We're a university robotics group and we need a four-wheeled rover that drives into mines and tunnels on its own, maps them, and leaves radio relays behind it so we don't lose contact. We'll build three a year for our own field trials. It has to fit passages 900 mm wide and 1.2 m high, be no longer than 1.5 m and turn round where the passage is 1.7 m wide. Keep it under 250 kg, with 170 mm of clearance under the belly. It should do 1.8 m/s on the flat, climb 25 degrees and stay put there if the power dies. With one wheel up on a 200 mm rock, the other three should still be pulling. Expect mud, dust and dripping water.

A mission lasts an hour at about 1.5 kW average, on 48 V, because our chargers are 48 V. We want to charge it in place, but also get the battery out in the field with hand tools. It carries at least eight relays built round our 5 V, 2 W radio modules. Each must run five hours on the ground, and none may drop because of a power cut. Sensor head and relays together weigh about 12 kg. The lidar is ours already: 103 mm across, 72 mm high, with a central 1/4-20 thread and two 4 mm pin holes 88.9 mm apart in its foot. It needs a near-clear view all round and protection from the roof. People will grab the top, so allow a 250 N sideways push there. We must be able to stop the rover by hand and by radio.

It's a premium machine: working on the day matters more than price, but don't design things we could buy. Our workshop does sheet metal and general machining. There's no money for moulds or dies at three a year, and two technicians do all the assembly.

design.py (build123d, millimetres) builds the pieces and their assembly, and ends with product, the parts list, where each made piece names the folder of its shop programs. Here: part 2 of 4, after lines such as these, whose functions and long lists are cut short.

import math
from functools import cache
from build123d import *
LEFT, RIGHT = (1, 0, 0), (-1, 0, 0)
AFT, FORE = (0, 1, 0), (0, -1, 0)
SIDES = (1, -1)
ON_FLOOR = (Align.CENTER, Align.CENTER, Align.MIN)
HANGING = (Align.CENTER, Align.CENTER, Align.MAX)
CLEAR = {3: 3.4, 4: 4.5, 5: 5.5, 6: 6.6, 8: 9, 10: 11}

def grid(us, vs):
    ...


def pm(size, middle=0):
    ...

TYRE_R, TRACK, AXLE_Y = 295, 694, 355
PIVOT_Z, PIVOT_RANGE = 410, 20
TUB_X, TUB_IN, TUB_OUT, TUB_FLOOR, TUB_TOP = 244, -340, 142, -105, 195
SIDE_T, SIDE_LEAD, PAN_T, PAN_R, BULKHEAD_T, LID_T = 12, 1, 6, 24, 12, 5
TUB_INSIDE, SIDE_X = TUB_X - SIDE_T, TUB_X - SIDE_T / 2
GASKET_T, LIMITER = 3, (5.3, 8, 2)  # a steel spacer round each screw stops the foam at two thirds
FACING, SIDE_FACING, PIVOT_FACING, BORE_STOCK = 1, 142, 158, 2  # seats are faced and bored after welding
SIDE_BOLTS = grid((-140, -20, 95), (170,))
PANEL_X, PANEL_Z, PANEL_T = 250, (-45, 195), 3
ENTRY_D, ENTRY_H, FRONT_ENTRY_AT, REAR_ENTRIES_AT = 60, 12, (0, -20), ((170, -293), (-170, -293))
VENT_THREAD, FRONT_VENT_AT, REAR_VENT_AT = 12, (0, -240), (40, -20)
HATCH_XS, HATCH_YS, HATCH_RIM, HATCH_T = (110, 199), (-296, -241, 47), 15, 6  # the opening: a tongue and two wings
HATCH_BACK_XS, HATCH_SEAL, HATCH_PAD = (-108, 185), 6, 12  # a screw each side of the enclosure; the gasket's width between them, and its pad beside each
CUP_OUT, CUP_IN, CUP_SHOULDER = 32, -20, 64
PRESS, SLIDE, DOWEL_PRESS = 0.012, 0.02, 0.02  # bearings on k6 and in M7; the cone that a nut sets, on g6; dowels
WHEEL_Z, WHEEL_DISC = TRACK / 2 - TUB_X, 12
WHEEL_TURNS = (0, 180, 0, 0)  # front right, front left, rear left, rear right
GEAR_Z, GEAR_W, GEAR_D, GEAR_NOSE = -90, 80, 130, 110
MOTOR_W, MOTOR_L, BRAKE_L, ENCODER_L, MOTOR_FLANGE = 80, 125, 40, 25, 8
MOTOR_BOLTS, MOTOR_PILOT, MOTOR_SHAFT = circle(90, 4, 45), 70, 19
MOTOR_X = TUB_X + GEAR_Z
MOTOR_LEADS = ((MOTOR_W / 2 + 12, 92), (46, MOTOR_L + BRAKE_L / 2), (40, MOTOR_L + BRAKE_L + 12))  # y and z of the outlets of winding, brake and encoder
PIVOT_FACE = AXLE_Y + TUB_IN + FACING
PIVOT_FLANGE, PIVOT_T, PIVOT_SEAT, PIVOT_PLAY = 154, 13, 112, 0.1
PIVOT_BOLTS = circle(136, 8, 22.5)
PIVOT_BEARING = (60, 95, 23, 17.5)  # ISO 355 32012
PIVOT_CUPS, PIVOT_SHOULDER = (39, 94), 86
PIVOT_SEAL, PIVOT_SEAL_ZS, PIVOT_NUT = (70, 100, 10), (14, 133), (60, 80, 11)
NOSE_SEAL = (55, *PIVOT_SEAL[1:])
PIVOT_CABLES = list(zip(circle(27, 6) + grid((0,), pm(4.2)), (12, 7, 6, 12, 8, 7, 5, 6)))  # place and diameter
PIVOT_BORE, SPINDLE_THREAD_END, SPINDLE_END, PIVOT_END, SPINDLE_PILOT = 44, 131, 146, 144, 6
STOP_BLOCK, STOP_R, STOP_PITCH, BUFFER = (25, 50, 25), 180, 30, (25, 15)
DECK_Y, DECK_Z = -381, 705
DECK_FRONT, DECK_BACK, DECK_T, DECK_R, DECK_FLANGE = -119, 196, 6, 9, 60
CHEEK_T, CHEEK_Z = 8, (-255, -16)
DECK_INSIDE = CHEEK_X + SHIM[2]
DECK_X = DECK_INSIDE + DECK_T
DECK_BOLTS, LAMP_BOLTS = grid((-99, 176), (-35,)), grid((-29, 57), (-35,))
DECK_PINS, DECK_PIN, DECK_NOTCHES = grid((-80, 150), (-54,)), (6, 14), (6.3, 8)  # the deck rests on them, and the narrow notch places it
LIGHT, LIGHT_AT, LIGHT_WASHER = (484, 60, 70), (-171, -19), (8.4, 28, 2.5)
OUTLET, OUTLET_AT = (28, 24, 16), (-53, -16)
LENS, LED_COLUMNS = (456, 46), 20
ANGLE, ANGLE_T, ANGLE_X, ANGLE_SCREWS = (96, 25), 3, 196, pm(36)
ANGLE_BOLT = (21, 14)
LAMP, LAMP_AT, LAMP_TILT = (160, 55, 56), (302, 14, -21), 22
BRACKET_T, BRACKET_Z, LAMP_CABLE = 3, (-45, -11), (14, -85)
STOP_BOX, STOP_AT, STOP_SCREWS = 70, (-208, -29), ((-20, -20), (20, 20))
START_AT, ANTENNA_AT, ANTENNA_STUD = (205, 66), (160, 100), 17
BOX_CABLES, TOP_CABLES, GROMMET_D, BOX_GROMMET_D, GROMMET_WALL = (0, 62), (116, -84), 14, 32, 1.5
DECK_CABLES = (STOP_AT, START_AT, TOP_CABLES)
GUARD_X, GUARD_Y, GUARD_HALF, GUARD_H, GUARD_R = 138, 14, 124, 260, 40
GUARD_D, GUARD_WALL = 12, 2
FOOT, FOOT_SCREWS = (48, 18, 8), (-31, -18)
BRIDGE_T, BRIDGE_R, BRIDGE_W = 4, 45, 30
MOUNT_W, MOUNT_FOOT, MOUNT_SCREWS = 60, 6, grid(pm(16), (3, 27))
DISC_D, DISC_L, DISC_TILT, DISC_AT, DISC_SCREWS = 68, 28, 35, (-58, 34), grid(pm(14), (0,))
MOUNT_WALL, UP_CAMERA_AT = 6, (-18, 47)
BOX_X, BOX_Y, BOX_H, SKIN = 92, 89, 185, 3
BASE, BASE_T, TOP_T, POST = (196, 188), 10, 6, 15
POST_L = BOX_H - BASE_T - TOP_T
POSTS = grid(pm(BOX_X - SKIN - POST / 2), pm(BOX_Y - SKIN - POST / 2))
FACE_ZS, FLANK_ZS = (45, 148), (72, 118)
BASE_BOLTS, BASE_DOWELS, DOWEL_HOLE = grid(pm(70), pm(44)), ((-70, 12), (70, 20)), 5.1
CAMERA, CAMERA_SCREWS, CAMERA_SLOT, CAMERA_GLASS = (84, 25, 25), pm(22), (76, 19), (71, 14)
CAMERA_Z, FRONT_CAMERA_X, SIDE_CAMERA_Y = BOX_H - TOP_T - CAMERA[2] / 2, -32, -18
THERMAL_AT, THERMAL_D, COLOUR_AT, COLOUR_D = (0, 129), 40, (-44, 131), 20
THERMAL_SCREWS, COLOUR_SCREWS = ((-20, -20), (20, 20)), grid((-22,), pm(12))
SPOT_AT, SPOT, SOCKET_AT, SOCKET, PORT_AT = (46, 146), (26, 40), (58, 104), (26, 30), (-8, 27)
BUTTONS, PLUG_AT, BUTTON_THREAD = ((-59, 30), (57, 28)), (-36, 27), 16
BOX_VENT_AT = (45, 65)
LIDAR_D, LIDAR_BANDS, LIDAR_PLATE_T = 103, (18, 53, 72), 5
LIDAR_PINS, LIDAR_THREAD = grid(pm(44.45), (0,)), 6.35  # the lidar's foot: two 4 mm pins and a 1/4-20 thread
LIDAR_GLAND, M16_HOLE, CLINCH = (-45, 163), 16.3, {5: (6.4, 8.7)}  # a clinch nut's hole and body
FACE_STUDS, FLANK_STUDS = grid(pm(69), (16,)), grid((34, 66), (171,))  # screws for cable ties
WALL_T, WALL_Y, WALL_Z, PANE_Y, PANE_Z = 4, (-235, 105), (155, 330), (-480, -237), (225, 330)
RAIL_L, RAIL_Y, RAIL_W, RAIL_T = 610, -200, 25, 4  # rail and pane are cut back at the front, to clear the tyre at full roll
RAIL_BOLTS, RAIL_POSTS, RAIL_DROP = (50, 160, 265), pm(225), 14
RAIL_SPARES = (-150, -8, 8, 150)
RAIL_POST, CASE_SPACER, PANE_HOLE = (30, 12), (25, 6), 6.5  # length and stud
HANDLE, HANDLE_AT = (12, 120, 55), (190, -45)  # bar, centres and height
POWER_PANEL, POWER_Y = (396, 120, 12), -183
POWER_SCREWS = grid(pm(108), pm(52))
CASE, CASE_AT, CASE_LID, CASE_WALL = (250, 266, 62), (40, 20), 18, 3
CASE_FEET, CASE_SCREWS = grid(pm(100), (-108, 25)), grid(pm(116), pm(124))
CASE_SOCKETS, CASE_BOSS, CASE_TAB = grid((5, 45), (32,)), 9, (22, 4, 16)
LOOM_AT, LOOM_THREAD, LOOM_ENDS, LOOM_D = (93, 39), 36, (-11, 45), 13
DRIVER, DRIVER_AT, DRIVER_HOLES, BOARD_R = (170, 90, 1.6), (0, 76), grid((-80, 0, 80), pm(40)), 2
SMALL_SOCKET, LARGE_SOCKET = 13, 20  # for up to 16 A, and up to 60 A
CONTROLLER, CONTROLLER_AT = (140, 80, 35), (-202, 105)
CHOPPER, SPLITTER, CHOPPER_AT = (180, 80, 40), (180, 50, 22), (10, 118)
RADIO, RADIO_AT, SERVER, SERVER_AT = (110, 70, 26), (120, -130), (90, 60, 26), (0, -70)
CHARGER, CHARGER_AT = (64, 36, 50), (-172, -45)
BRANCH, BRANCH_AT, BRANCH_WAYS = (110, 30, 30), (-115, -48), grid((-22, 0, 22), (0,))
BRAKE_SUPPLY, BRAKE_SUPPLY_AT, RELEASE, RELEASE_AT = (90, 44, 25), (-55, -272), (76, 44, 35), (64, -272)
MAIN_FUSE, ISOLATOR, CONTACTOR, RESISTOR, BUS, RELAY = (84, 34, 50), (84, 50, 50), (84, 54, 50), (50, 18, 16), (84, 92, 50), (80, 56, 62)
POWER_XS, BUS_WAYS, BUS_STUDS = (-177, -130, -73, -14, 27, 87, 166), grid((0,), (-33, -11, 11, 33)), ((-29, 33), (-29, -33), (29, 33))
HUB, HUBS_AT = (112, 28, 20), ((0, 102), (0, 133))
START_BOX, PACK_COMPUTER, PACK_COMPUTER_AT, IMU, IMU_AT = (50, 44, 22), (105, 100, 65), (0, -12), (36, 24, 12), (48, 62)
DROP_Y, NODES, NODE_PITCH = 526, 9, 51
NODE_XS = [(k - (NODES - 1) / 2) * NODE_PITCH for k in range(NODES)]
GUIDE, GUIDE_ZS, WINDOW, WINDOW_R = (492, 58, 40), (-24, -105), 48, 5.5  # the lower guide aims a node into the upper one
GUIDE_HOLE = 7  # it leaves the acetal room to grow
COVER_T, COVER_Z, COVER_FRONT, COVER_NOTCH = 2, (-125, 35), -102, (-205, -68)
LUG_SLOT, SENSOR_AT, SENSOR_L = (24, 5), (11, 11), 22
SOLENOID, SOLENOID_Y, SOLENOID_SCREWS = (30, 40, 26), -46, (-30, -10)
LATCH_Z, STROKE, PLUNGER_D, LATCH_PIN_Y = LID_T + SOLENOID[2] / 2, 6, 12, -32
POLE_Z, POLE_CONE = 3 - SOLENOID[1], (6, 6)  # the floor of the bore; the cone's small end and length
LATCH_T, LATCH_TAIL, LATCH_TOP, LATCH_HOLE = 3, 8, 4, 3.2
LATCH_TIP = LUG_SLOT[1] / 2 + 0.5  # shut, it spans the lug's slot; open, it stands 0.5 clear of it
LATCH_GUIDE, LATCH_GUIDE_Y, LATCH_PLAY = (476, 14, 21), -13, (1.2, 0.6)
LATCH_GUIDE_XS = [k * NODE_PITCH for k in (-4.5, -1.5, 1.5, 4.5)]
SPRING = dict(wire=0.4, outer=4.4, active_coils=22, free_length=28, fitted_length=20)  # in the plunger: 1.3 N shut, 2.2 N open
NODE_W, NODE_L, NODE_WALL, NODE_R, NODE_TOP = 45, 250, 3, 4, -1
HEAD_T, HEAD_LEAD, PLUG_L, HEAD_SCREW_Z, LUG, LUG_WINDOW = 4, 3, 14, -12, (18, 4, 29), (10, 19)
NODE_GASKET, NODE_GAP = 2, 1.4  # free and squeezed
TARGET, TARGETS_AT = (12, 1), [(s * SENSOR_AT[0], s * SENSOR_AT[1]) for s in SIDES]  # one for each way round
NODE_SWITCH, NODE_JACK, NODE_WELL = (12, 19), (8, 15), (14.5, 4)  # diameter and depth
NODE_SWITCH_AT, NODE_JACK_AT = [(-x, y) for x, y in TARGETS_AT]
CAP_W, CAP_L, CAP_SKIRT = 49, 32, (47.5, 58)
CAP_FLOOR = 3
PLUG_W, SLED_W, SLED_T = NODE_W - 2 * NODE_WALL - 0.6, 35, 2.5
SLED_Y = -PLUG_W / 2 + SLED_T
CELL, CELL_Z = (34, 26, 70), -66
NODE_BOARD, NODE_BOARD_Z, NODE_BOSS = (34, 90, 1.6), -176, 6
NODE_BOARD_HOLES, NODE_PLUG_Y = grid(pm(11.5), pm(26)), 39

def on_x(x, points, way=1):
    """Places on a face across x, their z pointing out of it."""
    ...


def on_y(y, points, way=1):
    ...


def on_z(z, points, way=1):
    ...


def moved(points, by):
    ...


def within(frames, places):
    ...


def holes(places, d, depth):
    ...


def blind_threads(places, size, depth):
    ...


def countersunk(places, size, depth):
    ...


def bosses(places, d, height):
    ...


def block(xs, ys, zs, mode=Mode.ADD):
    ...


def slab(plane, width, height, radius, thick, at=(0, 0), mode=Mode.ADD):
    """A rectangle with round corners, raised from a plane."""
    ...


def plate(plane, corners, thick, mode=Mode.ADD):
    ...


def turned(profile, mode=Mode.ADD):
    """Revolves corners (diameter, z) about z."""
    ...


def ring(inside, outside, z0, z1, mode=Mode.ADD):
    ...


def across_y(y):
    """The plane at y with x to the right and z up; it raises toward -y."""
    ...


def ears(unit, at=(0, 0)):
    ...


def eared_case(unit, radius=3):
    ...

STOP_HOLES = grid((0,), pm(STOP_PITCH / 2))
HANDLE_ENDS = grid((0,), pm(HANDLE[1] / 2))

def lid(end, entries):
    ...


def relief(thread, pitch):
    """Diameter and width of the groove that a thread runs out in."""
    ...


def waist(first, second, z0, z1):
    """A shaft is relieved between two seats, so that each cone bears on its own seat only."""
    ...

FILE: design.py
def make_motor_rotor():
    end = MOTOR_L + BRAKE_L
    with BuildPart() as rotor:
        turned([(0, -35), (MOTOR_SHAFT - 0.02, -35), (MOTOR_SHAFT - 0.02, -4), (20, -4), (20, 16.2), (26, 16.2), (26, 24), (44, 24), (44, MOTOR_L - 24), (26, MOTOR_L - 24),
                (26, MOTOR_L - 16.2), (20, MOTOR_L - 16.2), (20, MOTOR_L + 8), (56, MOTOR_L + 8), (56, MOTOR_L + 13), (14, MOTOR_L + 13), (14, end + 8), (40, end + 8), (40, end + 10), (0, end + 10)])
        block((0, 12), pm(2.99), (-33, -8))
    return rotor.part


def make_motor_brake():
    with BuildPart() as brake:
        turned([(60, 0), (76, 0), (76, BRAKE_L), (15, BRAKE_L), (15, 13.3), (60, 13.3)])
        block(pm(7), (36, MOTOR_LEADS[1][0]), pm(7, BRAKE_L / 2))
    return brake.part


def make_motor_encoder():
    with BuildPart() as encoder:
        turned([(46, 0), (58, 0), (58, ENCODER_L, 3), (0, ENCODER_L), (0, 11), (46, 11)])
        block(pm(8), (26, 40), (5, 20))
    return encoder.part


# ---- Pivot
PIVOT_JOURNAL, PIVOT_SPIGOT, PIVOT_CUP_SEAT = PIVOT_BEARING[0] + PRESS, PIVOT_SEAT - PIVOT_PLAY, PIVOT_BEARING[1] - PRESS
PIVOT_SLIDING_SEAT, PIVOT_SEAL_SEAT = PIVOT_BEARING[0] - SLIDE, PIVOT_SEAL[1] - PRESS
PIVOT_CONES = (PIVOT_CUPS[0] - PIVOT_BEARING[2], PIVOT_CUPS[1] + PIVOT_BEARING[2])
FLANGE_GAP, SPINDLE_START = PIVOT_FACE - PIVOT_T, -PIVOT_FACE - SPINDLE_PILOT
SPINDLE_RELIEF_Z = PIVOT_CONES[1] - 3
SPINDLE_REAR = [(PIVOT_SPIGOT - 2, SPINDLE_START), (PIVOT_SPIGOT, SPINDLE_START + 1), (PIVOT_SPIGOT, -PIVOT_FACE), (PIVOT_FLANGE - 1, -PIVOT_FACE), (PIVOT_FLANGE, 0.5 - PIVOT_FACE)]
SPINDLE_NOSE = [(NOSE_SEAL[0] - 2, SPINDLE_END), (NOSE_SEAL[0], SPINDLE_END - 2), (NOSE_SEAL[0], SPINDLE_THREAD_END, 0.8), (PIVOT_NUT[0] - 3, SPINDLE_THREAD_END),
                (PIVOT_NUT[0], SPINDLE_THREAD_END - 1.5), (PIVOT_NUT[0], SPINDLE_RELIEF_Z + 4), (PIVOT_SLIDING_SEAT, SPINDLE_RELIEF_Z)]
SPINDLE_WAIST = waist(PIVOT_SLIDING_SEAT, PIVOT_JOURNAL, *PIVOT_CUPS[::-1])
SPINDLE_ROOT = [(PIVOT_JOURNAL, PIVOT_CONES[0], 0.8), (PIVOT_SEAL[0] - 1.5, PIVOT_CONES[0]), (PIVOT_SEAL[0], PIVOT_CONES[0] - 1.5), (PIVOT_SEAL[0], -FLANGE_GAP, 2),
                (PIVOT_FLANGE - 1, -FLANGE_GAP), (PIVOT_FLANGE, -FLANGE_GAP - 0.5)]
SPINDLE_MOUTHS = [[(PIVOT_BORE + 4, z), (PIVOT_BORE, z + 2 * way)] for z, way in ((SPINDLE_START, 1), (SPINDLE_END, -1))]


def make_pivot_spindle():
    with BuildPart() as spindle:
        turned([*SPINDLE_REAR, *(SPINDLE_NOSE + SPINDLE_WAIST + SPINDLE_ROOT)[::-1], *SPINDLE_MOUTHS[1], *SPINDLE_MOUTHS[0][::-1]])
        root, width = relief(PIVOT_NUT[0], 2)
        ring(root, PIVOT_JOURNAL + 1, SPINDLE_RELIEF_Z, SPINDLE_RELIEF_Z + width, Mode.SUBTRACT)
        holes(on_z(-PIVOT_FACE, PIVOT_BOLTS, -1), 8, PIVOT_T)
    return spindle.part


def make_cable_grip():
    # Drawn as it sits in the bore; free, it is 0.5 larger
    with BuildPart() as grip:
        Cylinder(PIVOT_BORE / 2 + 0.02, 15, align=ON_FLOOR)
        for at, d in PIVOT_CABLES:
            holes(on_z(15, [at]), d + 0.1, 15)
    return grip.part


PIVOT_SKIN_REAR = [(PIVOT_FLANGE - 1, FLANGE_GAP), (PIVOT_FLANGE, FLANGE_GAP + 0.5)]
PIVOT_SKIN_FRONT = [(PIVOT_SPIGOT - 2, PIVOT_END), (PIVOT_SPIGOT, PIVOT_END - 1), (PIVOT_SPIGOT, PIVOT_FACE), (PIVOT_FLANGE - 1, PIVOT_FACE), (PIVOT_FLANGE, PIVOT_FACE - 0.5)]
PIVOT_BORE_REAR = [(PIVOT_SEAL_SEAT + 1, FLANGE_GAP), (PIVOT_SEAL_SEAT, FLANGE_GAP + 1), (PIVOT_SEAL_SEAT, PIVOT_SEAL_ZS[0]), (PIVOT_CUP_SEAT + 1, PIVOT_SEAL_ZS[0]),
                   (PIVOT_CUP_SEAT, PIVOT_SEAL_ZS[0] + 1), (PIVOT_CUP_SEAT, PIVOT_CUPS[0]), (PIVOT_SHOULDER, PIVOT_CUPS[0])]
PIVOT_BORE_FRONT = [(PIVOT_SEAL_SEAT + 1, PIVOT_END), (PIVOT_SEAL_SEAT, PIVOT_END - 1), (PIVOT_SEAL_SEAT, PIVOT_SEAL_ZS[1]), (PIVOT_CUP_SEAT + 1, PIVOT_SEAL_ZS[1]),
                    (PIVOT_CUP_SEAT + 1, PIVOT_CONES[1]), (PIVOT_CUP_SEAT, PIVOT_CONES[1] - 2), (PIVOT_CUP_SEAT, PIVOT_CUPS[1]), (PIVOT_SHOULDER, PIVOT_CUPS[1])]


def make_pivot_housing():
    with BuildPart() as housing:
        turned([*PIVOT_SKIN_REAR, *PIVOT_SKIN_FRONT[::-1], *PIVOT_BORE_FRONT, *PIVOT_BORE_REAR[::-1]])
        holes(on_z(PIVOT_FACE, PIVOT_BOLTS), 8, PIVOT_T)
    return housing.part


STOP_TAPS, BUFFER_TAP, STOP_DEPTH = on_z(STOP_BLOCK[2] / 2, STOP_HOLES), on_x(STOP_BLOCK[0] / 2, [(0, 0)]), 16


def make_stop_block():
    with BuildPart() as stop:
        Box(*STOP_BLOCK)
        blind_threads(STOP_TAPS, 8, STOP_DEPTH)
        holes(BUFFER_TAP, 6, STOP_BLOCK[0])
    return stop.part


def make_buffer():
    with BuildPart() as buffer:
        turned([(0, -15), (6, -15), (6, 0), (BUFFER[0], 0), (BUFFER[0], BUFFER[1], 2), (0, BUFFER[1])])
    return buffer.part


# ---- Deck and lamps
CHEEK_BOLTS = [(-AXLE_Y - y - DECK_Y, TYRE_R + z - DECK_Z) for y, z in SIDE_BOLTS]
CHEEK_FRONT = -AXLE_Y - TUB_OUT - DECK_Y
CHEEK_TAPS = on_x(CHEEK_T / 2, DECK_BOLTS + LAMP_BOLTS)


def make_cheek():
    (low, top), (y, z) = CHEEK_Z, LIGHT_AT
    with BuildPart() as cheek:
        plate(Plane.YZ.offset(-CHEEK_T / 2), [(CHEEK_FRONT, low, 5), (DECK_BACK, low, 5), (DECK_BACK, top, 5), (DECK_FRONT - 6, top, 4), (DECK_FRONT - 18, z + 16, 8),
                                             (y - 16, z + 16, 14), (y - 16, z - 16, 14), (CHEEK_FRONT, z - 16, 8)], CHEEK_T)
        holes(on_x(CHEEK_T / 2, CHEEK_BOLTS + [LIGHT_AT]), CLEAR[8], CHEEK_T)
        holes(on_x(CHEEK_T / 2, [LAMP_CABLE]), GROMMET_D, CHEEK_T)
        holes(CHEEK_TAPS, 6, CHEEK_T)
        holes(on_x(CHEEK_T / 2, DECK_PINS), DECK_PIN[0] - DOWEL_PRESS, CHEEK_T)
    return cheek.part


FEET = [Pos(s * GUARD_X, y) * Rot(0, 0, 90 - 90 * s) for s in SIDES for y in pm(GUARD_HALF, GUARD_Y)]
FOOT_HOLES = grid(FOOT_SCREWS, (0,))
ANGLE_Y = DECK_FRONT + ANGLE[1] * 0.6
ANGLE_HOLES = [(s * ANGLE_X + x, ANGLE_Y) for s in SIDES for x in ANGLE_SCREWS]
DECK_TAPS = within(FEET, on_z(0, FOOT_HOLES)) + on_z(0, ANGLE_HOLES + ears(START_BOX, START_AT))
DECK_FLANGE_HOLES = [place for s in SIDES for place in on_x(s * DECK_X, DECK_BOLTS + LAMP_BOLTS, s)]


def make_deck():
    bend = DECK_R + DECK_T
    with BuildPart() as deck:
        plate(across_y(DECK_BACK), [(-DECK_X, -DECK_FLANGE), (-DECK_X, 0, bend), (DECK_X, 0, bend), (DECK_X, -DECK_FLANGE), (DECK_INSIDE, -DECK_FLANGE),
                                    (DECK_INSIDE, -DECK_T, DECK_R), (-DECK_INSIDE, -DECK_T, DECK_R), (-DECK_INSIDE, -DECK_FLANGE)], DECK_BACK - DECK_FRONT)
        for (y, z), width in zip(DECK_PINS, DECK_NOTCHES):
            half = [(width / 2 + 3, -DECK_FLANGE), (width / 2, z - 2), (width / 2, z + DECK_PIN[0] / 2, 1)]
            plate(Plane.YZ.offset(-DECK_X), [(y + s * u, *rest) for s in SIDES for u, *rest in half[::s]], 2 * DECK_X, Mode.SUBTRACT)
        holes(DECK_FLANGE_HOLES + on_z(0, BASE_BOLTS), CLEAR[6], DECK_T)
        holes(on_z(0, BASE_DOWELS), DOWEL_HOLE, DECK_T)
        holes(on_z(0, moved(STOP_SCREWS, STOP_AT)), CLEAR[5], DECK_T)
        holes(on_z(0, DECK_CABLES), GROMMET_D, DECK_T)
        holes(on_z(0, [BOX_CABLES]), BOX_GROMMET_D, DECK_T)
        holes(on_z(0, [ANTENNA_AT]), CLEAR[8], DECK_T)
        holes(DECK_TAPS, 5, DECK_T)
    return deck.part


def angle_bar(length, leg, wall):
    """Equal angle along x, its heel on the axis and its legs toward +y and +z."""
    plate(Plane.YZ.offset(-length / 2), [(0, 0), (leg, 0), (leg, wall), (wall, wall), (wall, leg), (0, leg)], length)


DECK_ANGLE_HOLES = on_z(ANGLE_T, grid(ANGLE_SCREWS, (ANGLE_Y - DECK_FRONT,)))


def angle_bolt(side):
    return on_y(0, [(side * ANGLE_BOLT[0], ANGLE_BOLT[1])], -1)


def deck_angle(side):
    with BuildPart() as angle:
        angle_bar(*ANGLE, ANGLE_T)
        holes(DECK_ANGLE_HOLES + angle_bolt(side), CLEAR[5], ANGLE_T)
    return angle.part


def make_left_deck_angle():
    return deck_angle(1)


def make_right_deck_angle():
    return deck_angle(-1)


def lamp_body(length, depth, height, lens):
    """A finned extrusion with end caps and a screwed bezel; it shines toward -y."""
    front = -depth / 2
    plate(Plane.YZ.offset(-length / 2), [(front, -height / 2, 3), (depth / 5, -height / 2, 6), (depth / 2, -height / 5, 6), (depth / 2, height / 5, 6), (depth / 5, height / 2, 6), (front, height / 2, 3)], length)
    with Locations(*[(0, depth / 2, k * height / 7) for k in range(-2, 3)]):
        Box(length - 20, depth * 0.6, 4, mode=Mode.SUBTRACT)
    slab(across_y(front + 5), *lens, 3, 5, mode=Mode.SUBTRACT)
    count = round(length / 55)
    bosses(on_y(front, grid([(k / count - 0.5) * (length - 16) for k in range(count + 1)], pm((height + lens[1]) / 4)), -1), 5, 1.5)


def lamp_lens(depth, lens, columns):
    front = -depth / 2
    slab(across_y(front + 5), *lens, 3, 4)
    pitch = (lens[0] - 6) / columns
    with Locations(*on_y(front + 1, grid([(k - (columns - 1) / 2) * pitch for k in range(columns)], pm(lens[1] / 4 - 0.5)), -1)):
        Cone(3, min(pitch, lens[1] / 2) / 2 - 1.2, 3, align=HANGING, mode=Mode.SUBTRACT)


LIGHT_ENDS = [on_x(s * LIGHT[0] / 2, [(0, 0)], s)[0] for s in SIDES]
LAMP_ENDS = [on_x(s * LAMP[0] / 2, [(0, 0)], s)[0] for s in SIDES]
LAMP_LENS = (LAMP[0] - 16, LAMP[2] - 14)


def make_light_bar():
    with BuildPart() as bar:
        lamp_body(*LIGHT, LENS)
        holes(LIGHT_ENDS, 8, 18)
        slab(Plane.XY.offset(-LIGHT[2] / 2), *OUTLET[:2], 3, -OUTLET[2], OUTLET_AT)  # the block that its lead leaves by
        chamfer(bar.faces().sort_by(Axis.Z)[0].edges(), 2)
    return bar.part


def make_light_lens():
    with BuildPart() as lens:
        lamp_lens(LIGHT[1], LENS, LED_COLUMNS)
    return lens.part


def make_side_lamp():
    with BuildPart() as lamp:
        lamp_body(*LAMP, LAMP_LENS)
        holes(LAMP_ENDS, 6, 14)
    return lamp.part


def make_side_lens():
    with BuildPart() as lens:
        slab(across_y(5 - LAMP[1] / 2), *LAMP_LENS, 3, 4)
    return lens.part


def make_lamp_bracket():
    """Its back on x = 0, about the lamp's middle."""
    inner, reach, t = LAMP[0] / 2, LAMP_AT[0] - DECK_X, BRACKET_T
    outer = inner + t
    with BuildPart() as bracket:
        plate(Plane.XY.offset(BRACKET_Z[0]), [(reach + 12, -outer), (0, -outer, 2 * t), (0, outer, 2 * t), (reach + 12, outer), (reach + 12, inner), (t, inner, t), (t, -inner, t), (reach + 12, -inner)], BRACKET_Z[1] - BRACKET_Z[0])
        holes(on_x(t, moved(LAMP_BOLTS, (-LAMP_AT[1], 0))), CLEAR[6], t)
        for s in SIDES:
            holes(on_y(s * outer, [(reach, LAMP_AT[2])], s), CLEAR[6], t)
    return bracket.part


def make_stop_box():
    with BuildPart() as box:
        slab(Plane.XY, STOP_BOX, STOP_BOX, 7, 30)
        holes(on_z(0, STOP_SCREWS, -1), 5, 12)
        holes(on_z(0, [(0, 0)], -1), GROMMET_D + 1, 10)
    return box.part


def make_stop_lid():
    with BuildPart() as cover:
        slab(Plane.XY.offset(30), STOP_BOX, STOP_BOX, 7, 22)
        fillet(cover.faces().sort_by(Axis.Z)[-1].edges(), 5)
        with Locations((0, 0, 30)), PolarLocations(STOP_BOX / 2, 4):
            Box(6, 26, 16, mode=Mode.SUBTRACT)
        ring(22.3, 30, 52, 62)
        holes(on_z(52, [(0, 0)]), 22.3, 20)
    return cover.part


def make_stop_button():
    with BuildPart() as button:
        turned([(0, 32), (22.3, 32), (22.3, 66), (30, 66), (33, 89, 3), (0, 89)])
    return button.part


def make_start_box():
    with BuildPart() as box:
        eared_case(START_BOX, 5)
        holes(on_z(0, [(0, 0)], -1), GROMMET_D + 1, 8)
    return box.part


def make_start_button():
    with BuildPart() as button:
        turned([(0, START_BOX[2]), (24, START_BOX[2]), (22, START_BOX[2] + 13, 4), (0, START_BOX[2] + 13)])
    return button.part


def make_antenna():
    with BuildPart() as antenna:
        turned([(0, -ANTENNA_STUD), (8, -ANTENNA_STUD), (8, 0), (18, 0), (18, 8), (11, 10), (11, 36), (15, 40), (15, 58), (10, 62), (10, 88), (17, 92), (17, 111, 5), (0, 111)])
    return antenna.part


# ---- Guard and top cameras
def make_guard_hoop():
    with BuildPart() as hoop:
        with BuildLine(Plane.YZ):
            FilletPolyline((-GUARD_HALF, 0), (-GUARD_HALF, GUARD_H), (GUARD_HALF, GUARD_H), (GUARD_HALF, 0), radius=GUARD_R)
        with BuildSketch():
            with Locations((0, -GUARD_HALF)):
                Circle(GUARD_D / 2)
                Circle(GUARD_D / 2 - GUARD_WALL, mode=Mode.SUBTRACT)
        sweep()
    return hoop.part


def make_guard_foot():
    length, width, thick = FOOT
    with BuildPart() as foot:
        slab(Plane.XY, length, width, 4, thick, at=((width - length) / 2, 0))
        holes(on_z(thick, FOOT_HOLES + [(0, 0)]), CLEAR[5], thick)
    return foot.part


def make_guard_bridge():
    with BuildPart() as bridge:
        with BuildSketch() as outline:
            RectangleRounded(2 * GUARD_X + GUARD_D, BRIDGE_W, 4)
            Circle(BRIDGE_R)
            fillet([v for v in outline.vertices() if abs(v.X) < BRIDGE_R and abs(abs(v.Y) - BRIDGE_W / 2) < 0.01], 20)
        extrude(amount=BRIDGE_T)
        holes(on_z(BRIDGE_T, MOUNT_SCREWS), 4, BRIDGE_T)
    return bridge.part


DISC = Pos(0, *DISC_AT) * Rot(90 + DISC_TILT, 0, 0)
UP_CAMERA = Pos(0, *UP_CAMERA_AT) * Rot(-90, 0, 0)
DISC_HOLES = within([DISC], on_z(-MOUNT_WALL, DISC_SCREWS, -1))
UP_CAMERA_HOLES = on_y(UP_CAMERA_AT[0] + MOUNT_WALL, grid(CAMERA_SCREWS, UP_CAMERA_AT[1:]))


def make_top_mount():
    """Stands on the bridge: a leaning wall for the round camera, an upright one for the bar camera."""
    def leaning(rise, behind):
        return tuple((DISC * Pos(0, rise, -behind)).position)[1:]

    drop, (wall, top) = DISC_AT[1] / math.cos(math.radians(DISC_TILT)), UP_CAMERA_AT
    with BuildPart() as mount:
        plate(Plane.YZ.offset(-MOUNT_W / 2), [leaning(-drop, 0), (38, 0), (38, MOUNT_FOOT), (wall + MOUNT_WALL, MOUNT_FOOT), (wall + MOUNT_WALL, top + 7), (wall, top + 7), (wall, 20),
                                             leaning(-20, MOUNT_WALL), leaning(12, MOUNT_WALL), leaning(12, 0)], MOUNT_W)
        for x in (-MOUNT_W / 2, MOUNT_W / 2 - 4):
            plate(Plane.YZ.offset(x), [(wall, 0), (38, 0), (38, 20, 6), (wall + 24, top - 8, 6), (wall, top - 8)], 4)
        holes(on_z(MOUNT_FOOT, MOUNT_SCREWS), CLEAR[4], MOUNT_FOOT)
        holes(DISC_HOLES + UP_CAMERA_HOLES, CLEAR[4], MOUNT_WALL)
    return mount.part


def make_disc_camera():
    with BuildPart() as camera:
        turned([(0, 0), (DISC_D, 0, 5), (DISC_D, DISC_L, 2), (DISC_D - 7, DISC_L), (DISC_D - 7, DISC_L - 2), (0, DISC_L - 2)])
        with Locations((0, 0, DISC_L / 2)), PolarLocations(DISC_D / 2, 9, 55, 80):
            Box(3, 2, 10, mode=Mode.SUBTRACT)
        holes(on_z(0, DISC_SCREWS, -1), 4, 8)
    return camera.part


def make_disc_window():
    with BuildPart() as window:
        with Locations((0, 0, DISC_L - 2)):
            Cylinder(DISC_D / 2 - 3.5, 1.5, align=ON_FLOOR)
    return window.part


CAMERA_TAPS = on_z(0, grid(CAMERA_SCREWS, (0,)))


def make_depth_camera():
    """Hangs from z = 0 and looks toward -y; a bright rim round its glass stands in the panel's slot."""
    length, depth, height = CAMERA
    with BuildPart() as camera:
        slab(across_y(depth / 2), length, height, 10, depth, at=(0, -height / 2))
        slab(across_y(-depth / 2), CAMERA_SLOT[0] - 1, CAMERA_SLOT[1] - 1, 8.9, SKIN, at=(0, -height / 2))
        slab(across_y(-depth / 2), *CAMERA_GLASS, 6.9, SKIN, at=(0, -height / 2), mode=Mode.SUBTRACT)
        holes(CAMERA_TAPS, 4, 8)
    return camera.part


def make_depth_window():
    length, depth, height = CAMERA
    with BuildPart() as window:
        slab(across_y(-depth / 2), *CAMERA_GLASS, 6.9, 2, at=(0, -height / 2))
        holes(on_y(-depth / 2 - 2, grid((-27, -14, 4, 24), (-height / 2,)), -1), 9, 0.8)
    return window.part


# ---- Sensor box
POST_X, POST_Y = POSTS[-1]
POST_ENDS, POST_DEPTH = on_z(POST_L, [(0, 0)]) + on_z(0, [(0, 0)], -1), 12
POST_TAPS = on_y(POST / 2, [(0, z - BASE_T) for z in FACE_ZS]) + on_x(POST / 2, [(0, z - BASE_T) for z in FLANK_ZS])
FACE_SCREWS, FLANK_SCREWS = grid(pm(POST_X), FACE_ZS), grid(pm(POST_Y), FLANK_ZS)
CAMERA_INSET = SKIN + CAMERA[1] / 2
CAMERAS = [Pos(x, y, BOX_H - TOP_T) * Rot(0, 0, turn) for x, y, turn in (
    (FRONT_CAMERA_X, CAMERA_INSET - BOX_Y, 0), (BOX_X - CAMERA_INSET, SIDE_CAMERA_Y, 90), (CAMERA_INSET - BOX_X, SIDE_CAMERA_Y, -90), (FRONT_CAMERA_X, BOX_Y - CAMERA_INSET, 180))]
CAMERA_POINTS = [tuple(place.position)[:2] for place in within(CAMERAS, CAMERA_TAPS)]
BASE_TAPS = {6: on_z(BASE_T, BASE_BOLTS), 5: on_z(BASE_T, ears(PACK_COMPUTER, PACK_COMPUTER_AT) + ears(IMU, IMU_AT))}


def make_box_base():
    with BuildPart() as base:
        slab(Plane.XY, *BASE, 4, BASE_T)
        holes(on_z(BASE_T, [BOX_CABLES]), BOX_GROMMET_D, BASE_T)
        holes(on_z(BASE_T, BASE_DOWELS), 5 - DOWEL_PRESS, BASE_T)
        countersunk(on_z(0, POSTS, -1), 5, BASE_T)
        for size, places in BASE_TAPS.items():
            holes(places, size, BASE_T)
    return base.part


def make_box_post():
    with BuildPart() as post:
        Box(POST, POST, POST_L, align=ON_FLOOR)
        blind_threads(POST_ENDS, 5, POST_DEPTH)
        holes(POST_TAPS, 4, POST)
    return post.part


def make_box_top():
    with BuildPart() as top:
        slab(Plane.XY, 2 * BOX_X, 2 * BOX_Y, 2, TOP_T)
        holes(on_z(TOP_T, POSTS), CLEAR[5], TOP_T)
        holes(on_z(TOP_T, CAMERA_POINTS), CLEAR[4], TOP_T)
        holes(on_z(TOP_T, [(0, 0)]), 6.6, TOP_T)
        holes(on_z(TOP_T, LIDAR_PINS), 4 - DOWEL_PRESS, TOP_T)
        holes(on_z(TOP_T, [BOX_VENT_AT]), VENT_THREAD, TOP_T)
    return top.part


def box_skin(half, screws, camera):
    """A panel drawn flat: y up, its outer face on z = 0."""
    block(pm(half), (BASE_T, BOX_H - TOP_T), (-SKIN, 0))
    holes(on_z(0, screws), CLEAR[4], SKIN)
    with BuildSketch() as slot:
        with Locations((camera, CAMERA_Z)):
            SlotOverall(*CAMERA_SLOT)
    extrude(slot.sketch, -SKIN, mode=Mode.SUBTRACT)


def fitting_screws(size):
    return grid((0,), pm(size[1] / 2 - 4.5))


FITTINGS = ((SPOT_AT, SPOT), (SOCKET_AT, SOCKET), (PORT_AT, SOCKET))
FITTING_SCREWS = [point for at, size in FITTINGS for point in moved(fitting_screws(size), at)]
LENS_SCREWS = moved(THERMAL_SCREWS, THERMAL_AT) + moved(COLOUR_SCREWS, COLOUR_AT)


def make_box_front():
    with BuildPart() as panel:
        box_skin(BOX_X, FACE_SCREWS, FRONT_CAMERA_X)
        holes(on_z(0, [THERMAL_AT]), THERMAL_D + 0.5, SKIN)
        holes(on_z(0, [COLOUR_AT]), COLOUR_D + 0.5, SKIN)
        holes(on_z(0, LENS_SCREWS), CLEAR[3], SKIN)
        holes(on_z(0, BUTTONS + (PLUG_AT,)), M16_HOLE, SKIN)
        holes(on_z(0, [at for at, size in FITTINGS]), 11, SKIN)
        holes(on_z(0, FITTING_SCREWS + FACE_STUDS), 3, SKIN)
    return panel.part


HUB_SCREWS = [point for at in HUBS_AT for point in ears(HUB, at)]


def make_box_back():
    with BuildPart() as panel:
        box_skin(BOX_X, FACE_SCREWS, -FRONT_CAMERA_X)
        holes(on_z(0, [LIDAR_GLAND]), M16_HOLE, SKIN)
        holes(on_z(0, HUB_SCREWS), CLEAR[5], SKIN)
    return panel.part


def make_box_flank():
    with BuildPart() as panel:
        box_skin(BOX_Y - SKIN, FLANK_SCREWS, SIDE_CAMERA_Y)
        holes(on_z(0, FLANK_STUDS), 3, SKIN)
    return panel.part


def make_thermal_camera():
    """The panel's outer face is z = 0."""
    with BuildPart() as camera:
        slab(Plane.XY.offset(-SKIN), 48, 48, 4, -6)
        block(pm(13), pm(13), (-34, -SKIN - 6))
        turned([(0, -SKIN), (THERMAL_D, -SKIN), (THERMAL_D, 12, 2), (THERMAL_D - 12, 12), (16, 7), (0, 8)])
        holes(on_z(-SKIN, THERMAL_SCREWS), 3, 6)
    return camera.part


def make_colour_camera():
    with BuildPart() as camera:
        slab(Plane.XY.offset(-SKIN), 42, 32, 3, -14, at=(-6, 0))
        turned([(0, -SKIN), (COLOUR_D, -SKIN), (COLOUR_D, 2), (COLOUR_D - 6, 2), (7, 0), (0, 0.5)])
        holes(on_z(-SKIN, COLOUR_SCREWS), 3, 8)
    return camera.part


@cache
def make_fitting(size):
    """A lamp or socket with a flange and two screws."""
    with BuildPart() as fitting:
        slab(Plane.XY, *size, 3, 3)
        slab(Plane.XY.offset(3), size[0] - 6, size[1] - 17, 3, 4)
        slab(Plane.XY.offset(7), size[0] - 12, size[1] - 23, 1, -3, mode=Mode.SUBTRACT)
        Cylinder(5, 10, align=HANGING)
        holes(on_z(3, fitting_screws(size)), CLEAR[3], 3)
    return fitting.part


def make_push_button():
    with BuildPart() as button:
        turned([(0, -14), (BUTTON_THREAD, -14), (BUTTON_THREAD, 0), (19, 0), (18, 2), (13, 2), (13, 3.5), (0, 4)])
    return button.part


def make_service_plug():
    with BuildPart() as plug:
        turned([(0, -12), (BUTTON_THREAD, -12), (BUTTON_THREAD, 0), (23, 0), (23, 5), (20, 5), (20, 9), (24, 9), (24, 24, 3), (0, 24)])
    return plug.part


def make_lidar_plate():
    with BuildPart() as riser:
        Cylinder(LIDAR_D / 2 + 2.5, LIDAR_PLATE_T, align=ON_FLOOR)
        holes(on_z(LIDAR_PLATE_T, [(0, 0)]), 6.6, LIDAR_PLATE_T)
        holes(on_z(LIDAR_PLATE_T, LIDAR_PINS), 4.5, LIDAR_PLATE_T)
    return riser.part


def make_lidar_base():
    with BuildPart() as base:
        turned([(0, 0), (LIDAR_D, 0, 2), (LIDAR_D, LIDAR_BANDS[0]), (12, LIDAR_BANDS[0]), (12, LIDAR_BANDS[1] + 12), (0, LIDAR_BANDS[1] + 12)])
        holes(on_z(0, [(0, 0)], -1), LIDAR_THREAD, 9)
        holes(on_z(0, LIDAR_PINS[:1], -1), 4.05, 6)
        with BuildSketch():
            with Locations(LIDAR_PINS[1]):
                SlotOverall(5, 4.05)
        extrude(amount=6, mode=Mode.SUBTRACT)
        bosses(on_y(LIDAR_D / 2 - 2, [(0, 9)]), 12, 10)
    return base.part


def make_lidar_window():
    with BuildPart() as window:
        ring(LIDAR_D - 6, LIDAR_D - 1, *LIDAR_BANDS[:2])
    return window.part


def make_lidar_cap():
    low, top = LIDAR_BANDS[1:]
    with BuildPart() as cap:
        turned([(LIDAR_D - 6, low), (LIDAR_D, low), (LIDAR_D, top, 4), (0, top), (0, low + 12), (LIDAR_D - 6, low + 12)])
    return cap.part


def make_lidar_rotor():
    low, top = LIDAR_BANDS[0] + 0.2, LIDAR_BANDS[1] + 11.8
    with BuildPart() as rotor:
        ring(12.06, 88, low, top)
        block((32, 45), pm(45), (low + 4, top - 4), Mode.SUBTRACT)
        holes(on_x(32, grid(pm(15), ((low + top) / 2,))), 24, 5)
    return rotor.part

# ---- Rear bay
RAIL_Z = WALL_Z[1] - RAIL_DROP
WALL_BOLTS, PANE_BOLTS = grid([RAIL_Y + y for y in RAIL_BOLTS], (RAIL_Z,)), grid([RAIL_Y - y for y in RAIL_BOLTS], (RAIL_Z,))
RAIL_HOLES = on_y(RAIL_T, grid([s * y for s in SIDES for y in RAIL_BOLTS], (RAIL_DROP,)))
POST_HOLES, SPARE_HOLES = (on_z(RAIL_T, grid(xs, (RAIL_DROP,))) for xs in (RAIL_POSTS, RAIL_SPARES))


def make_side_wall():
    with BuildPart() as wall:
        slab(Plane.YZ.offset(-WALL_T / 2), WALL_Y[1] - WALL_Y[0], WALL_Z[1] - WALL_Z[0], 4, WALL_T, at=(sum(WALL_Y) / 2, sum(WALL_Z) / 2))
        holes(on_x(WALL_T / 2, SIDE_BOLTS), CLEAR[8], WALL_T)
        holes(on_x(WALL_T / 2, WALL_BOLTS), CLEAR[5], WALL_T)
    return wall.part


def make_side_pane():
    with BuildPart() as pane:
        slab(Plane.XY, PANE_Y[1] - PANE_Y[0], PANE_Z[1] - PANE_Z[0], 4, WALL_T, at=(sum(PANE_Y) / 2, sum(PANE_Z) / 2))
        holes(on_z(WALL_T, PANE_BOLTS), PANE_HOLE, WALL_T)
    return pane.part


def make_side_rail():
    with BuildPart() as rail:
        angle_bar(RAIL_L, RAIL_W, RAIL_T)
        holes(RAIL_HOLES + POST_HOLES + SPARE_HOLES, CLEAR[5], RAIL_T)
    return rail.part


POWER_UNITS = list(zip((MAIN_FUSE, ISOLATOR, CONTACTOR, CONTACTOR, RESISTOR, BUS, RELAY), POWER_XS))
POWER_TAPS = [(x, y) for unit, x in POWER_UNITS for y, _ in ears(unit)]


def make_power_panel():
    with BuildPart() as panel:
        slab(Plane.XY, *POWER_PANEL[:2], 6, POWER_PANEL[2])
        holes(on_z(POWER_PANEL[2], POWER_SCREWS), CLEAR[5], POWER_PANEL[2])
        holes(on_z(POWER_PANEL[2], POWER_TAPS), 5, POWER_PANEL[2])
    return panel.part


def hatch_outline(grow):
    """The opening over the battery, so much larger all round."""
    (tongue, wing), (front, middle, back) = HATCH_XS, HATCH_YS
    half = [(tongue + grow, front - grow, 6 + grow), (tongue + grow, middle - grow, 20 - grow), (wing + grow, middle - grow, 6 + grow), (wing + grow, back + grow, 6 + grow)]
    return half + [(-x, y, r) for x, y, r in half[::-1]]


def ears_along_y(unit, at):
    return moved([(y, x) for x, y in ears(unit)], at)


HATCH_SCREWS = grid(pm(HATCH_XS[1] + HATCH_RIM / 2), (-228, -122, 0)) + grid(pm(85), (HATCH_YS[0] - HATCH_RIM / 2,)) + grid(HATCH_BACK_XS, (HATCH_YS[2] + HATCH_RIM / 2,))
HATCH_EARS = ears_along_y(CHARGER, CHARGER_AT) + ears_along_y(BRANCH, BRANCH_AT) + ears(BRAKE_SUPPLY, BRAKE_SUPPLY_AT) + ears(RELEASE, RELEASE_AT)
HATCH_TAPS = moved(POWER_SCREWS, (0, POWER_Y)) + moved(CASE_FEET, CASE_AT) + HATCH_EARS


def make_battery_hatch():
    """Unplugged, it lifts out between the side rails with all that stands on it."""
    with BuildPart() as hatch:
        plate(Plane.XY, hatch_outline(HATCH_RIM), HATCH_T)
        holes(on_z(HATCH_T, HATCH_SCREWS + moved(HANDLE_ENDS, HANDLE_AT)), CLEAR[5], HATCH_T)
        holes(on_z(HATCH_T, HATCH_TAPS), 5, HATCH_T)
        holes(on_z(HATCH_T, [REAR_VENT_AT]), VENT_THREAD, HATCH_T)
    return hatch.part


def make_hatch_gasket():
    """Narrow under the enclosure, where no screw can be reached, so that it doesn't bow hatch and lid apart."""
    (right, left), relief = HATCH_BACK_XS, HATCH_RIM - HATCH_SEAL
    with BuildPart() as gasket:
        plate(Plane.XY, hatch_outline(HATCH_RIM), GASKET_T)
        plate(Plane.XY, hatch_outline(0), GASKET_T, Mode.SUBTRACT)
        slab(Plane.XY, left - right - 2 * HATCH_PAD, 2 * relief, HATCH_SEAL, GASKET_T, ((left + right) / 2, HATCH_YS[2]), Mode.SUBTRACT)
        holes(on_z(GASKET_T, HATCH_SCREWS), LIMITER[1], GASKET_T)
    return gasket.part


DRIVER_BOSSES, SERVER_BOSSES = on_z(CASE_BOSS, moved(DRIVER_HOLES, DRIVER_AT)), on_z(CASE_BOSS, ears(SERVER, SERVER_AT))
*SOCKET_HOLES, LOOM_HOLE = on_x(-CASE[0] / 2, CASE_SOCKETS + [LOOM_AT], -1)
SOCKET_ENDS = (-12, 14)


def make_wall_socket():
    inner, outer = SOCKET_ENDS
    with BuildPart() as socket:
        turned([(0, inner), (16, inner), (16, 0), (21, 0), (21, 4), (SMALL_SOCKET, 4), (SMALL_SOCKET, outer + 1), (9, outer + 1), (9, outer - 3), (0, outer - 3)])
    return socket.part


def make_loom_connector():
    """Receptacle and plug, coupled."""
    inner, outer = LOOM_ENDS
    with BuildPart() as connector:
        turned([(0, inner), (LOOM_THREAD, inner), (LOOM_THREAD, 0), (41, 0), (41, 3), (32, 3), (32, 7), (37, 7), (37, 22), (28, 24), (28, 34), (LOOM_D + 5, outer), (0, outer)])
    return connector.part


def make_enclosure():
    width, length, height = CASE
    with BuildPart() as case:
        slab(Plane.XY, width, length, 10, height)
        slab(Plane.XY.offset(CASE_WALL), width - 2 * CASE_WALL, length - 2 * CASE_WALL, 7, height, mode=Mode.SUBTRACT)
        bosses(on_z(0, CASE_SCREWS), 14, height)
        bosses(on_z(0, moved(DRIVER_HOLES, DRIVER_AT)), 7, CASE_BOSS)
        bosses(on_z(0, ears(SERVER, SERVER_AT)), 12, CASE_BOSS)
        holes(on_z(height, CASE_SCREWS), 4, 14)
        holes(DRIVER_BOSSES, 3, 7)
        holes(SERVER_BOSSES, 5, 7.5)
        holes(on_z(CASE_WALL, CASE_FEET), CLEAR[5], CASE_WALL)
        holes(SOCKET_HOLES, M16_HOLE, CASE_WALL)
        holes([LOOM_HOLE], LOOM_THREAD + 0.3, CASE_WALL)
    return case.part


def make_enclosure_lid():
    width, length, _ = CASE
    with BuildPart() as cover:
        slab(Plane.XY, width + 8, length + 8, 12, CASE_LID - 6)
        slab(Plane.XY.offset(CASE_LID - 6), width - 6, length - 6, 10, 6)
        chamfer(cover.faces().sort_by(Axis.Z)[-1].edges(), 3)
        block(pm(CASE_TAB[0] / 2), (length / 2 + 2, length / 2 + 2 + CASE_TAB[1]), pm(CASE_TAB[2] / 2))
        slab(Plane.XY, width - 34, length - 34, 8, CASE_LID - CASE_WALL, mode=Mode.SUBTRACT)
        holes(on_z(CASE_LID, CASE_SCREWS), 8, CASE_LID - 6)
        holes(on_z(6, CASE_SCREWS), CLEAR[4], 6)
    return cover.part


def circuit_board(size, points):
    with BuildPart() as board:
        slab(Plane.XY, *size[:2], BOARD_R, size[2])
        holes(on_z(size[2], points), 3.2, size[2])
    return board.part


def make_solenoid_board():
    return circuit_board(DRIVER, DRIVER_HOLES)


# ---- Dropper
GUIDE_HOLES, WINDOW_LEAD = on_y(GUIDE[1] / 2, grid(pm(SIDE_X), (0,))), 1
COVER_Y = GUIDE[1] / 2 + COVER_T
COVER_BOLTS = on_y(COVER_Y, grid(pm(SIDE_X), GUIDE_ZS))
COVER_STUD_X, GUIDE_PILOT = -NODE_PITCH / 2, (2.3, 9)
COVER_STUD, GUIDE_STUD = on_y(COVER_Y, [(COVER_STUD_X, GUIDE_ZS[1])]), on_y(GUIDE[1] / 2, [(COVER_STUD_X, 0)])
SOLENOID_HOLES = grid(NODE_XS, [SOLENOID_Y + y for y in SOLENOID_SCREWS])
LATCH_GUIDE_HOLES, SENSOR_HOLES = grid(LATCH_GUIDE_XS, (LATCH_GUIDE_Y,)), moved(grid(NODE_XS, (0,)), SENSOR_AT)


def make_node_guide():
    with BuildPart() as guide:
        Box(*GUIDE)
        with BuildSketch(Plane.XY.offset(-GUIDE[2] / 2)):
            with Locations(*grid(NODE_XS, (0,))):
                RectangleRounded(WINDOW, WINDOW, WINDOW_R)
        extrude(amount=GUIDE[2], mode=Mode.SUBTRACT)
        chamfer([edge for wire in guide.faces().sort_by(Axis.Z)[0].inner_wires() for edge in wire.edges()], WINDOW_LEAD)
        holes(GUIDE_HOLES, GUIDE_HOLE, GUIDE[1])
        holes(GUIDE_STUD, *GUIDE_PILOT)
    return guide.part


def over_nodes(points):
    """Places on the rear lid, from the middle of the row of nodes."""
    return on_z(LID_T, moved(points, (0, DROP_Y - AXLE_Y)))


def make_rear_lid():
    """It frames the battery hatch, and carries the latches where it overhangs the tub."""
    with BuildPart() as cover:
        lid(DROP_Y - AXLE_Y + GUIDE[1] / 2 - 1, REAR_ENTRIES_AT)
        plate(Plane.XY, hatch_outline(0), LID_T, Mode.SUBTRACT)
        holes(on_z(LID_T, HATCH_SCREWS), CLINCH[5][0], LID_T)
        for x in NODE_XS:
            slab(Plane.XY, *LUG_SLOT, 1, LID_T, (x, DROP_Y - AXLE_Y), Mode.SUBTRACT)
        holes(over_nodes(SOLENOID_HOLES), CLEAR[3], LID_T)
        holes(over_nodes(LATCH_GUIDE_HOLES), 4, LID_T)
        holes(over_nodes(SENSOR_HOLES), 8, LID_T)
    return cover.part


LATCH_SLOT = (LATCH_T + LATCH_PLAY[0], LATCH_Z + LATCH_TOP - LID_T + LATCH_PLAY[1])


def make_latch_guide():
    """A comb that bridges the latches and keeps them down on the lid."""
    length, width, height = LATCH_GUIDE
    with BuildPart() as guide:
        Box(length, width, height, align=ON_FLOOR)
        with Locations(*grid(NODE_XS, (0,))):
            Box(LATCH_SLOT[0], width, LATCH_SLOT[1], align=ON_FLOOR, mode=Mode.SUBTRACT)
        holes(on_z(height, grid(LATCH_GUIDE_XS, (0,))), CLEAR[4], height)
    return guide.part


def make_latch():
    """It slides on the lid and its horn stops on the guide; a node pushed up from below runs it back by the bevel."""
    half, sole, heel, tail = LATCH_TAIL / 2, LID_T - LATCH_Z, LATCH_GUIDE_Y - LATCH_GUIDE[1] / 2, LATCH_PIN_Y - 4.5
    with BuildPart() as latch:
        plate(Plane.YZ.offset(-LATCH_T / 2), [(tail, -half, 1), (heel - 6, -half), (heel - 6, sole, 1), (LATCH_TIP - STROKE, sole), (LATCH_TIP, LATCH_TOP - 1), (LATCH_TIP, LATCH_TOP),
                                             (heel, LATCH_TOP), (heel, LATCH_TOP + 4, 1), (heel - 6, LATCH_TOP + 4, 1), (heel - 6, half), (tail, half, 1)], LATCH_T)
        holes(on_x(LATCH_T / 2, [(LATCH_PIN_Y, 0)]), LATCH_HOLE, LATCH_T)
    return latch.part


SOLENOID_TAPS = on_y(-SOLENOID[2] / 2, grid((0,), SOLENOID_SCREWS), -1)


def make_solenoid():
    """Its front face on z = 0, its foot toward -y."""
    width, length, height = SOLENOID
    with BuildPart() as frame:
        block(pm(width / 2), pm(height / 2), (-length, 0))
        turned([(0, POLE_Z), (POLE_CONE[0] + 0.1, POLE_Z), (PLUNGER_D + 0.1, POLE_Z + POLE_CONE[1]), (PLUNGER_D + 0.1, 0), (0, 0)], Mode.SUBTRACT)
        holes(SOLENOID_TAPS, 3, 5)
    return frame.part


def make_plunger():
    """Its cone is bored for the spring."""
    pin, tail, seat, bore = LATCH_PIN_Y - SOLENOID_Y, POLE_Z + STROKE, POLE_Z + SPRING["fitted_length"], SPRING["outer"] + 0.6
    with BuildPart() as plunger:
        turned([(0, seat), (bore, seat), (bore, tail), (POLE_CONE[0], tail), (PLUNGER_D, tail + POLE_CONE[1]), (PLUNGER_D, pin + 4), (0, pin + 4)])
        block(pm(LATCH_T / 2 + 0.1), pm(PLUNGER_D), (pin - 5, pin + 4), Mode.SUBTRACT)
        holes(on_x(PLUNGER_D / 2, [(0, pin)]), 3, PLUNGER_D)
    return plunger.part


def make_node_sensor():
    with BuildPart() as sensor:
        turned([(0, -LID_T), (8, -LID_T), (8, 0), (13, 0), (13, 4), (8, 4), (8, SENSOR_L - LID_T), (0, SENSOR_L - LID_T)])
    return sensor.part


def make_tail_cover():
    (low, top), t = COVER_Z, COVER_T
    inner, face, roof = PANEL_X - t, COVER_Y - t, TUB_X - t
    front = 3 - GUIDE[1] / 2
    with BuildPart() as cover:
        plate(Plane.XY.offset(low), [(-inner - t, front), (-inner - t, COVER_Y, 2 * t), (inner + t, COVER_Y, 2 * t), (inner + t, front), (inner, front), (inner, face, t), (-inner, face, t), (-inner, front)], top - low - 4 * t)
        plate(Plane.YZ.offset(-roof), [(COVER_Y, low), (COVER_Y, top, 2 * t), (COVER_FRONT, top), (COVER_FRONT, top - t), (face, top - t, t), (face, low)], 2 * roof)
        block((-roof, COVER_NOTCH[0]), (COVER_FRONT, COVER_NOTCH[1]), (top - t, top), Mode.SUBTRACT)
        holes(COVER_BOLTS, CLEAR[5], t)
        holes(COVER_STUD, CLEAR[3], t)
    return cover.part


# ---- Relay node
SLEEVE_Z = (CAP_FLOOR - NODE_L, -HEAD_T - NODE_GAP)
HEAD_SCREWS = [on_y(s * NODE_W / 2, [(0, HEAD_SCREW_Z)], s)[0] for s in SIDES]
HEAD_TAPS, HEAD_DEPTH = [on_y(s * PLUG_W / 2, [(0, HEAD_SCREW_Z)], s)[0] for s in SIDES], 7
NODE_BOARD_PLACE = Location(Plane((0, SLED_Y + NODE_BOSS, NODE_BOARD_Z), x_dir=RIGHT, z_dir=AFT))
NODE_BOARD_TAPS = within([NODE_BOARD_PLACE], on_z(0, NODE_BOARD_HOLES))


def make_node_sleeve():
    with BuildPart() as sleeve:
        with BuildSketch(Plane.XY.offset(SLEEVE_Z[0])):
            RectangleRounded(NODE_W, NODE_W, NODE_R)
            RectangleRounded(NODE_W - 2 * NODE_WALL, NODE_W - 2 * NODE_WALL, NODE_R - NODE_WALL, mode=Mode.SUBTRACT)
        extrude(amount=SLEEVE_Z[1] - SLEEVE_Z[0])
        countersunk(HEAD_SCREWS, 3, NODE_WALL)
    return sleeve.part


def make_node_cap():
    with BuildPart() as cap:
        slab(Plane.XY, CAP_W, CAP_W, NODE_R + 1.5, CAP_L)
        fillet(cap.faces().sort_by(Axis.Z)[0].edges(), 3)
        slab(Plane.XY.offset(CAP_L), CAP_SKIRT[0], CAP_SKIRT[0], NODE_R + 1, CAP_SKIRT[1] - CAP_L)
        slab(Plane.XY.offset(CAP_FLOOR), NODE_W + 0.3, NODE_W + 0.3, NODE_R, CAP_SKIRT[1], mode=Mode.SUBTRACT)
    return cap.part


def make_node_sled():
    """Head with the lug that the latch holds, and the tray for battery and board."""
    width, thick, height = LUG
    window_top = LATCH_Z + LATCH_TOP - NODE_TOP
    with BuildPart() as sled:
        slab(Plane.XY, NODE_W, NODE_W, NODE_R, -HEAD_T)
        chamfer(sled.faces().sort_by(Axis.Z)[-1].edges(), HEAD_LEAD)
        slab(Plane.XY.offset(-HEAD_T), PLUG_W, PLUG_W, 2, -PLUG_L)
        plate(Plane.YZ.offset(-width / 2), [(-thick / 2, 0), (thick / 2, 0), (thick / 2, height - 3), (0.6, height), (-0.6, height), (-thick / 2, height - 3)], width)
        chamfer(sled.edges().filter_by(Axis.Y).group_by(Axis.Z)[-1], 1.5)
        slab(across_y(thick / 2), *LUG_WINDOW, 1.5, thick, at=(0, window_top - LUG_WINDOW[1] / 2), mode=Mode.SUBTRACT)
        block(pm(SLED_W / 2), (SLED_Y - SLED_T, SLED_Y), (SLEEVE_Z[0] + 2, -HEAD_T - PLUG_L))
        block(pm(SLED_W / 2), (SLED_Y, SLED_Y + 10), (CELL_Z - CELL[2] / 2 - 3, CELL_Z - CELL[2] / 2))
        bosses([place * Pos(0, 0, -NODE_BOSS) for place in NODE_BOARD_TAPS], 7, NODE_BOSS)
        holes(NODE_BOARD_TAPS, 2.3, NODE_BOSS + SLED_T)
        holes(HEAD_TAPS, 4, HEAD_DEPTH)
        holes(on_z(0, TARGETS_AT), TARGET[0] + 0.3, TARGET[1])
        holes(on_z(0, [NODE_SWITCH_AT, NODE_JACK_AT]), *NODE_WELL)
        for at, (d, _) in ((NODE_SWITCH_AT, NODE_SWITCH), (NODE_JACK_AT, NODE_JACK)):
            holes(on_z(0, [at]), d + 0.3, HEAD_T + PLUG_L)
    return sled.part


def make_node_gasket():
    with BuildPart() as gasket:
        slab(Plane.XY, NODE_W, NODE_W, NODE_R, NODE_GASKET)
        slab(Plane.XY, PLUG_W, PLUG_W, 2, NODE_GASKET, mode=Mode.SUBTRACT)
    return gasket.part


def make_node_target():
    with BuildPart() as target:
        Cylinder(TARGET[0] / 2, TARGET[1], align=HANGING)
    return target.part


def make_node_fitting(d, length):
    """Push switch or capped socket: its collar lies in a well, below the head's face."""
    with BuildPart() as fitting:
        turned([(0, -length), (d, -length), (d, 0), (d + 2, 0), (d + 2, 1.5), (d - 2, 1.5), (d - 2, 3.5, 0.5), (0, 3.5)])
    return fitting.part


def make_node_battery():
    with BuildPart() as pack:
        Box(*CELL)
        fillet(pack.edges().filter_by(Axis.Z), 2)
    return pack.part


def make_node_board():
    return circuit_board(NODE_BOARD, NODE_BOARD_HOLES)


RADIO_HEADER, RADIO_LIFT = (-12, 5.08), 9  # x and y of its middle on the board


def make_node_radio():
    """Radio module with two stalk antennas; it stands on the board on four spacers, and its header carries no load."""
    with BuildPart() as radio:
        block(pm(1.3, RADIO_HEADER[0]), pm(5, RADIO_HEADER[1]), (0, RADIO_LIFT))
        block(pm(15), pm(30), (RADIO_LIFT, RADIO_LIFT + 1.6))
        block(pm(12), pm(22), (RADIO_LIFT + 1.6, RADIO_LIFT + 6))
        bosses(on_z(0, NODE_BOARD_HOLES), 6, RADIO_LIFT)
        holes(on_z(RADIO_LIFT + 1.6, NODE_BOARD_HOLES), 3.2, RADIO_LIFT + 1.6)
        for s in SIDES:
            stalk = on_y(s * 20, [(s * 4, RADIO_LIFT + 4.5)], s)
            bosses(stalk, 5, 36)
            bosses([stalk[0] * Pos(0, 0, 34)], 23, 12)
    return radio.part


# ---- Where things stand
TUBS = FRONT, REAR = Pos(0, -AXLE_Y, TYRE_R) * Rot(0, 0, 180), Pos(0, AXLE_Y, TYRE_R)
DRIVES = within(TUBS, [on_x(s * TUB_X, [(0, 0)], s)[0] for s in SIDES])
WHEELS = [drive * Rot(0, 0, turn) for drive, turn in zip(DRIVES, WHEEL_TURNS)]
TYRES = [wheel * Pos(0, 0, WHEEL_Z) for wheel in WHEELS]
MOTORS = within(TUBS, on_y(-GEAR_NOSE, [(s * MOTOR_X, 0) for s in SIDES], -1))
CONTROLLERS = within(TUBS, [on_x(s * TUB_INSIDE, [CONTROLLER_AT], -s)[0] for s in SIDES])
SPLITTERS, CHOPPERS = (within(TUBS, on_x(s * TUB_INSIDE, [CHOPPER_AT], -s)) for s in SIDES)
FLIP = Rot(180, 0, 0)
WHEEL_RACES = within(DRIVES, [Pos(0, 0, CUP_OUT), Pos(0, 0, CUP_IN) * FLIP])
PIVOT = on_y(0, [(0, PIVOT_Z)], -1)[0]
PIVOT_RACES = [PIVOT * Pos(0, 0, PIVOT_CUPS[0]) * Rot(0, 180, 0), PIVOT * Pos(0, 0, PIVOT_CUPS[1])]
BULKHEADS = PIVOT * Pos(0, 0, PIVOT_FACE - FACING), PIVOT * Rot(0, 180, 0) * Pos(0, 0, PIVOT_FACE - FACING)
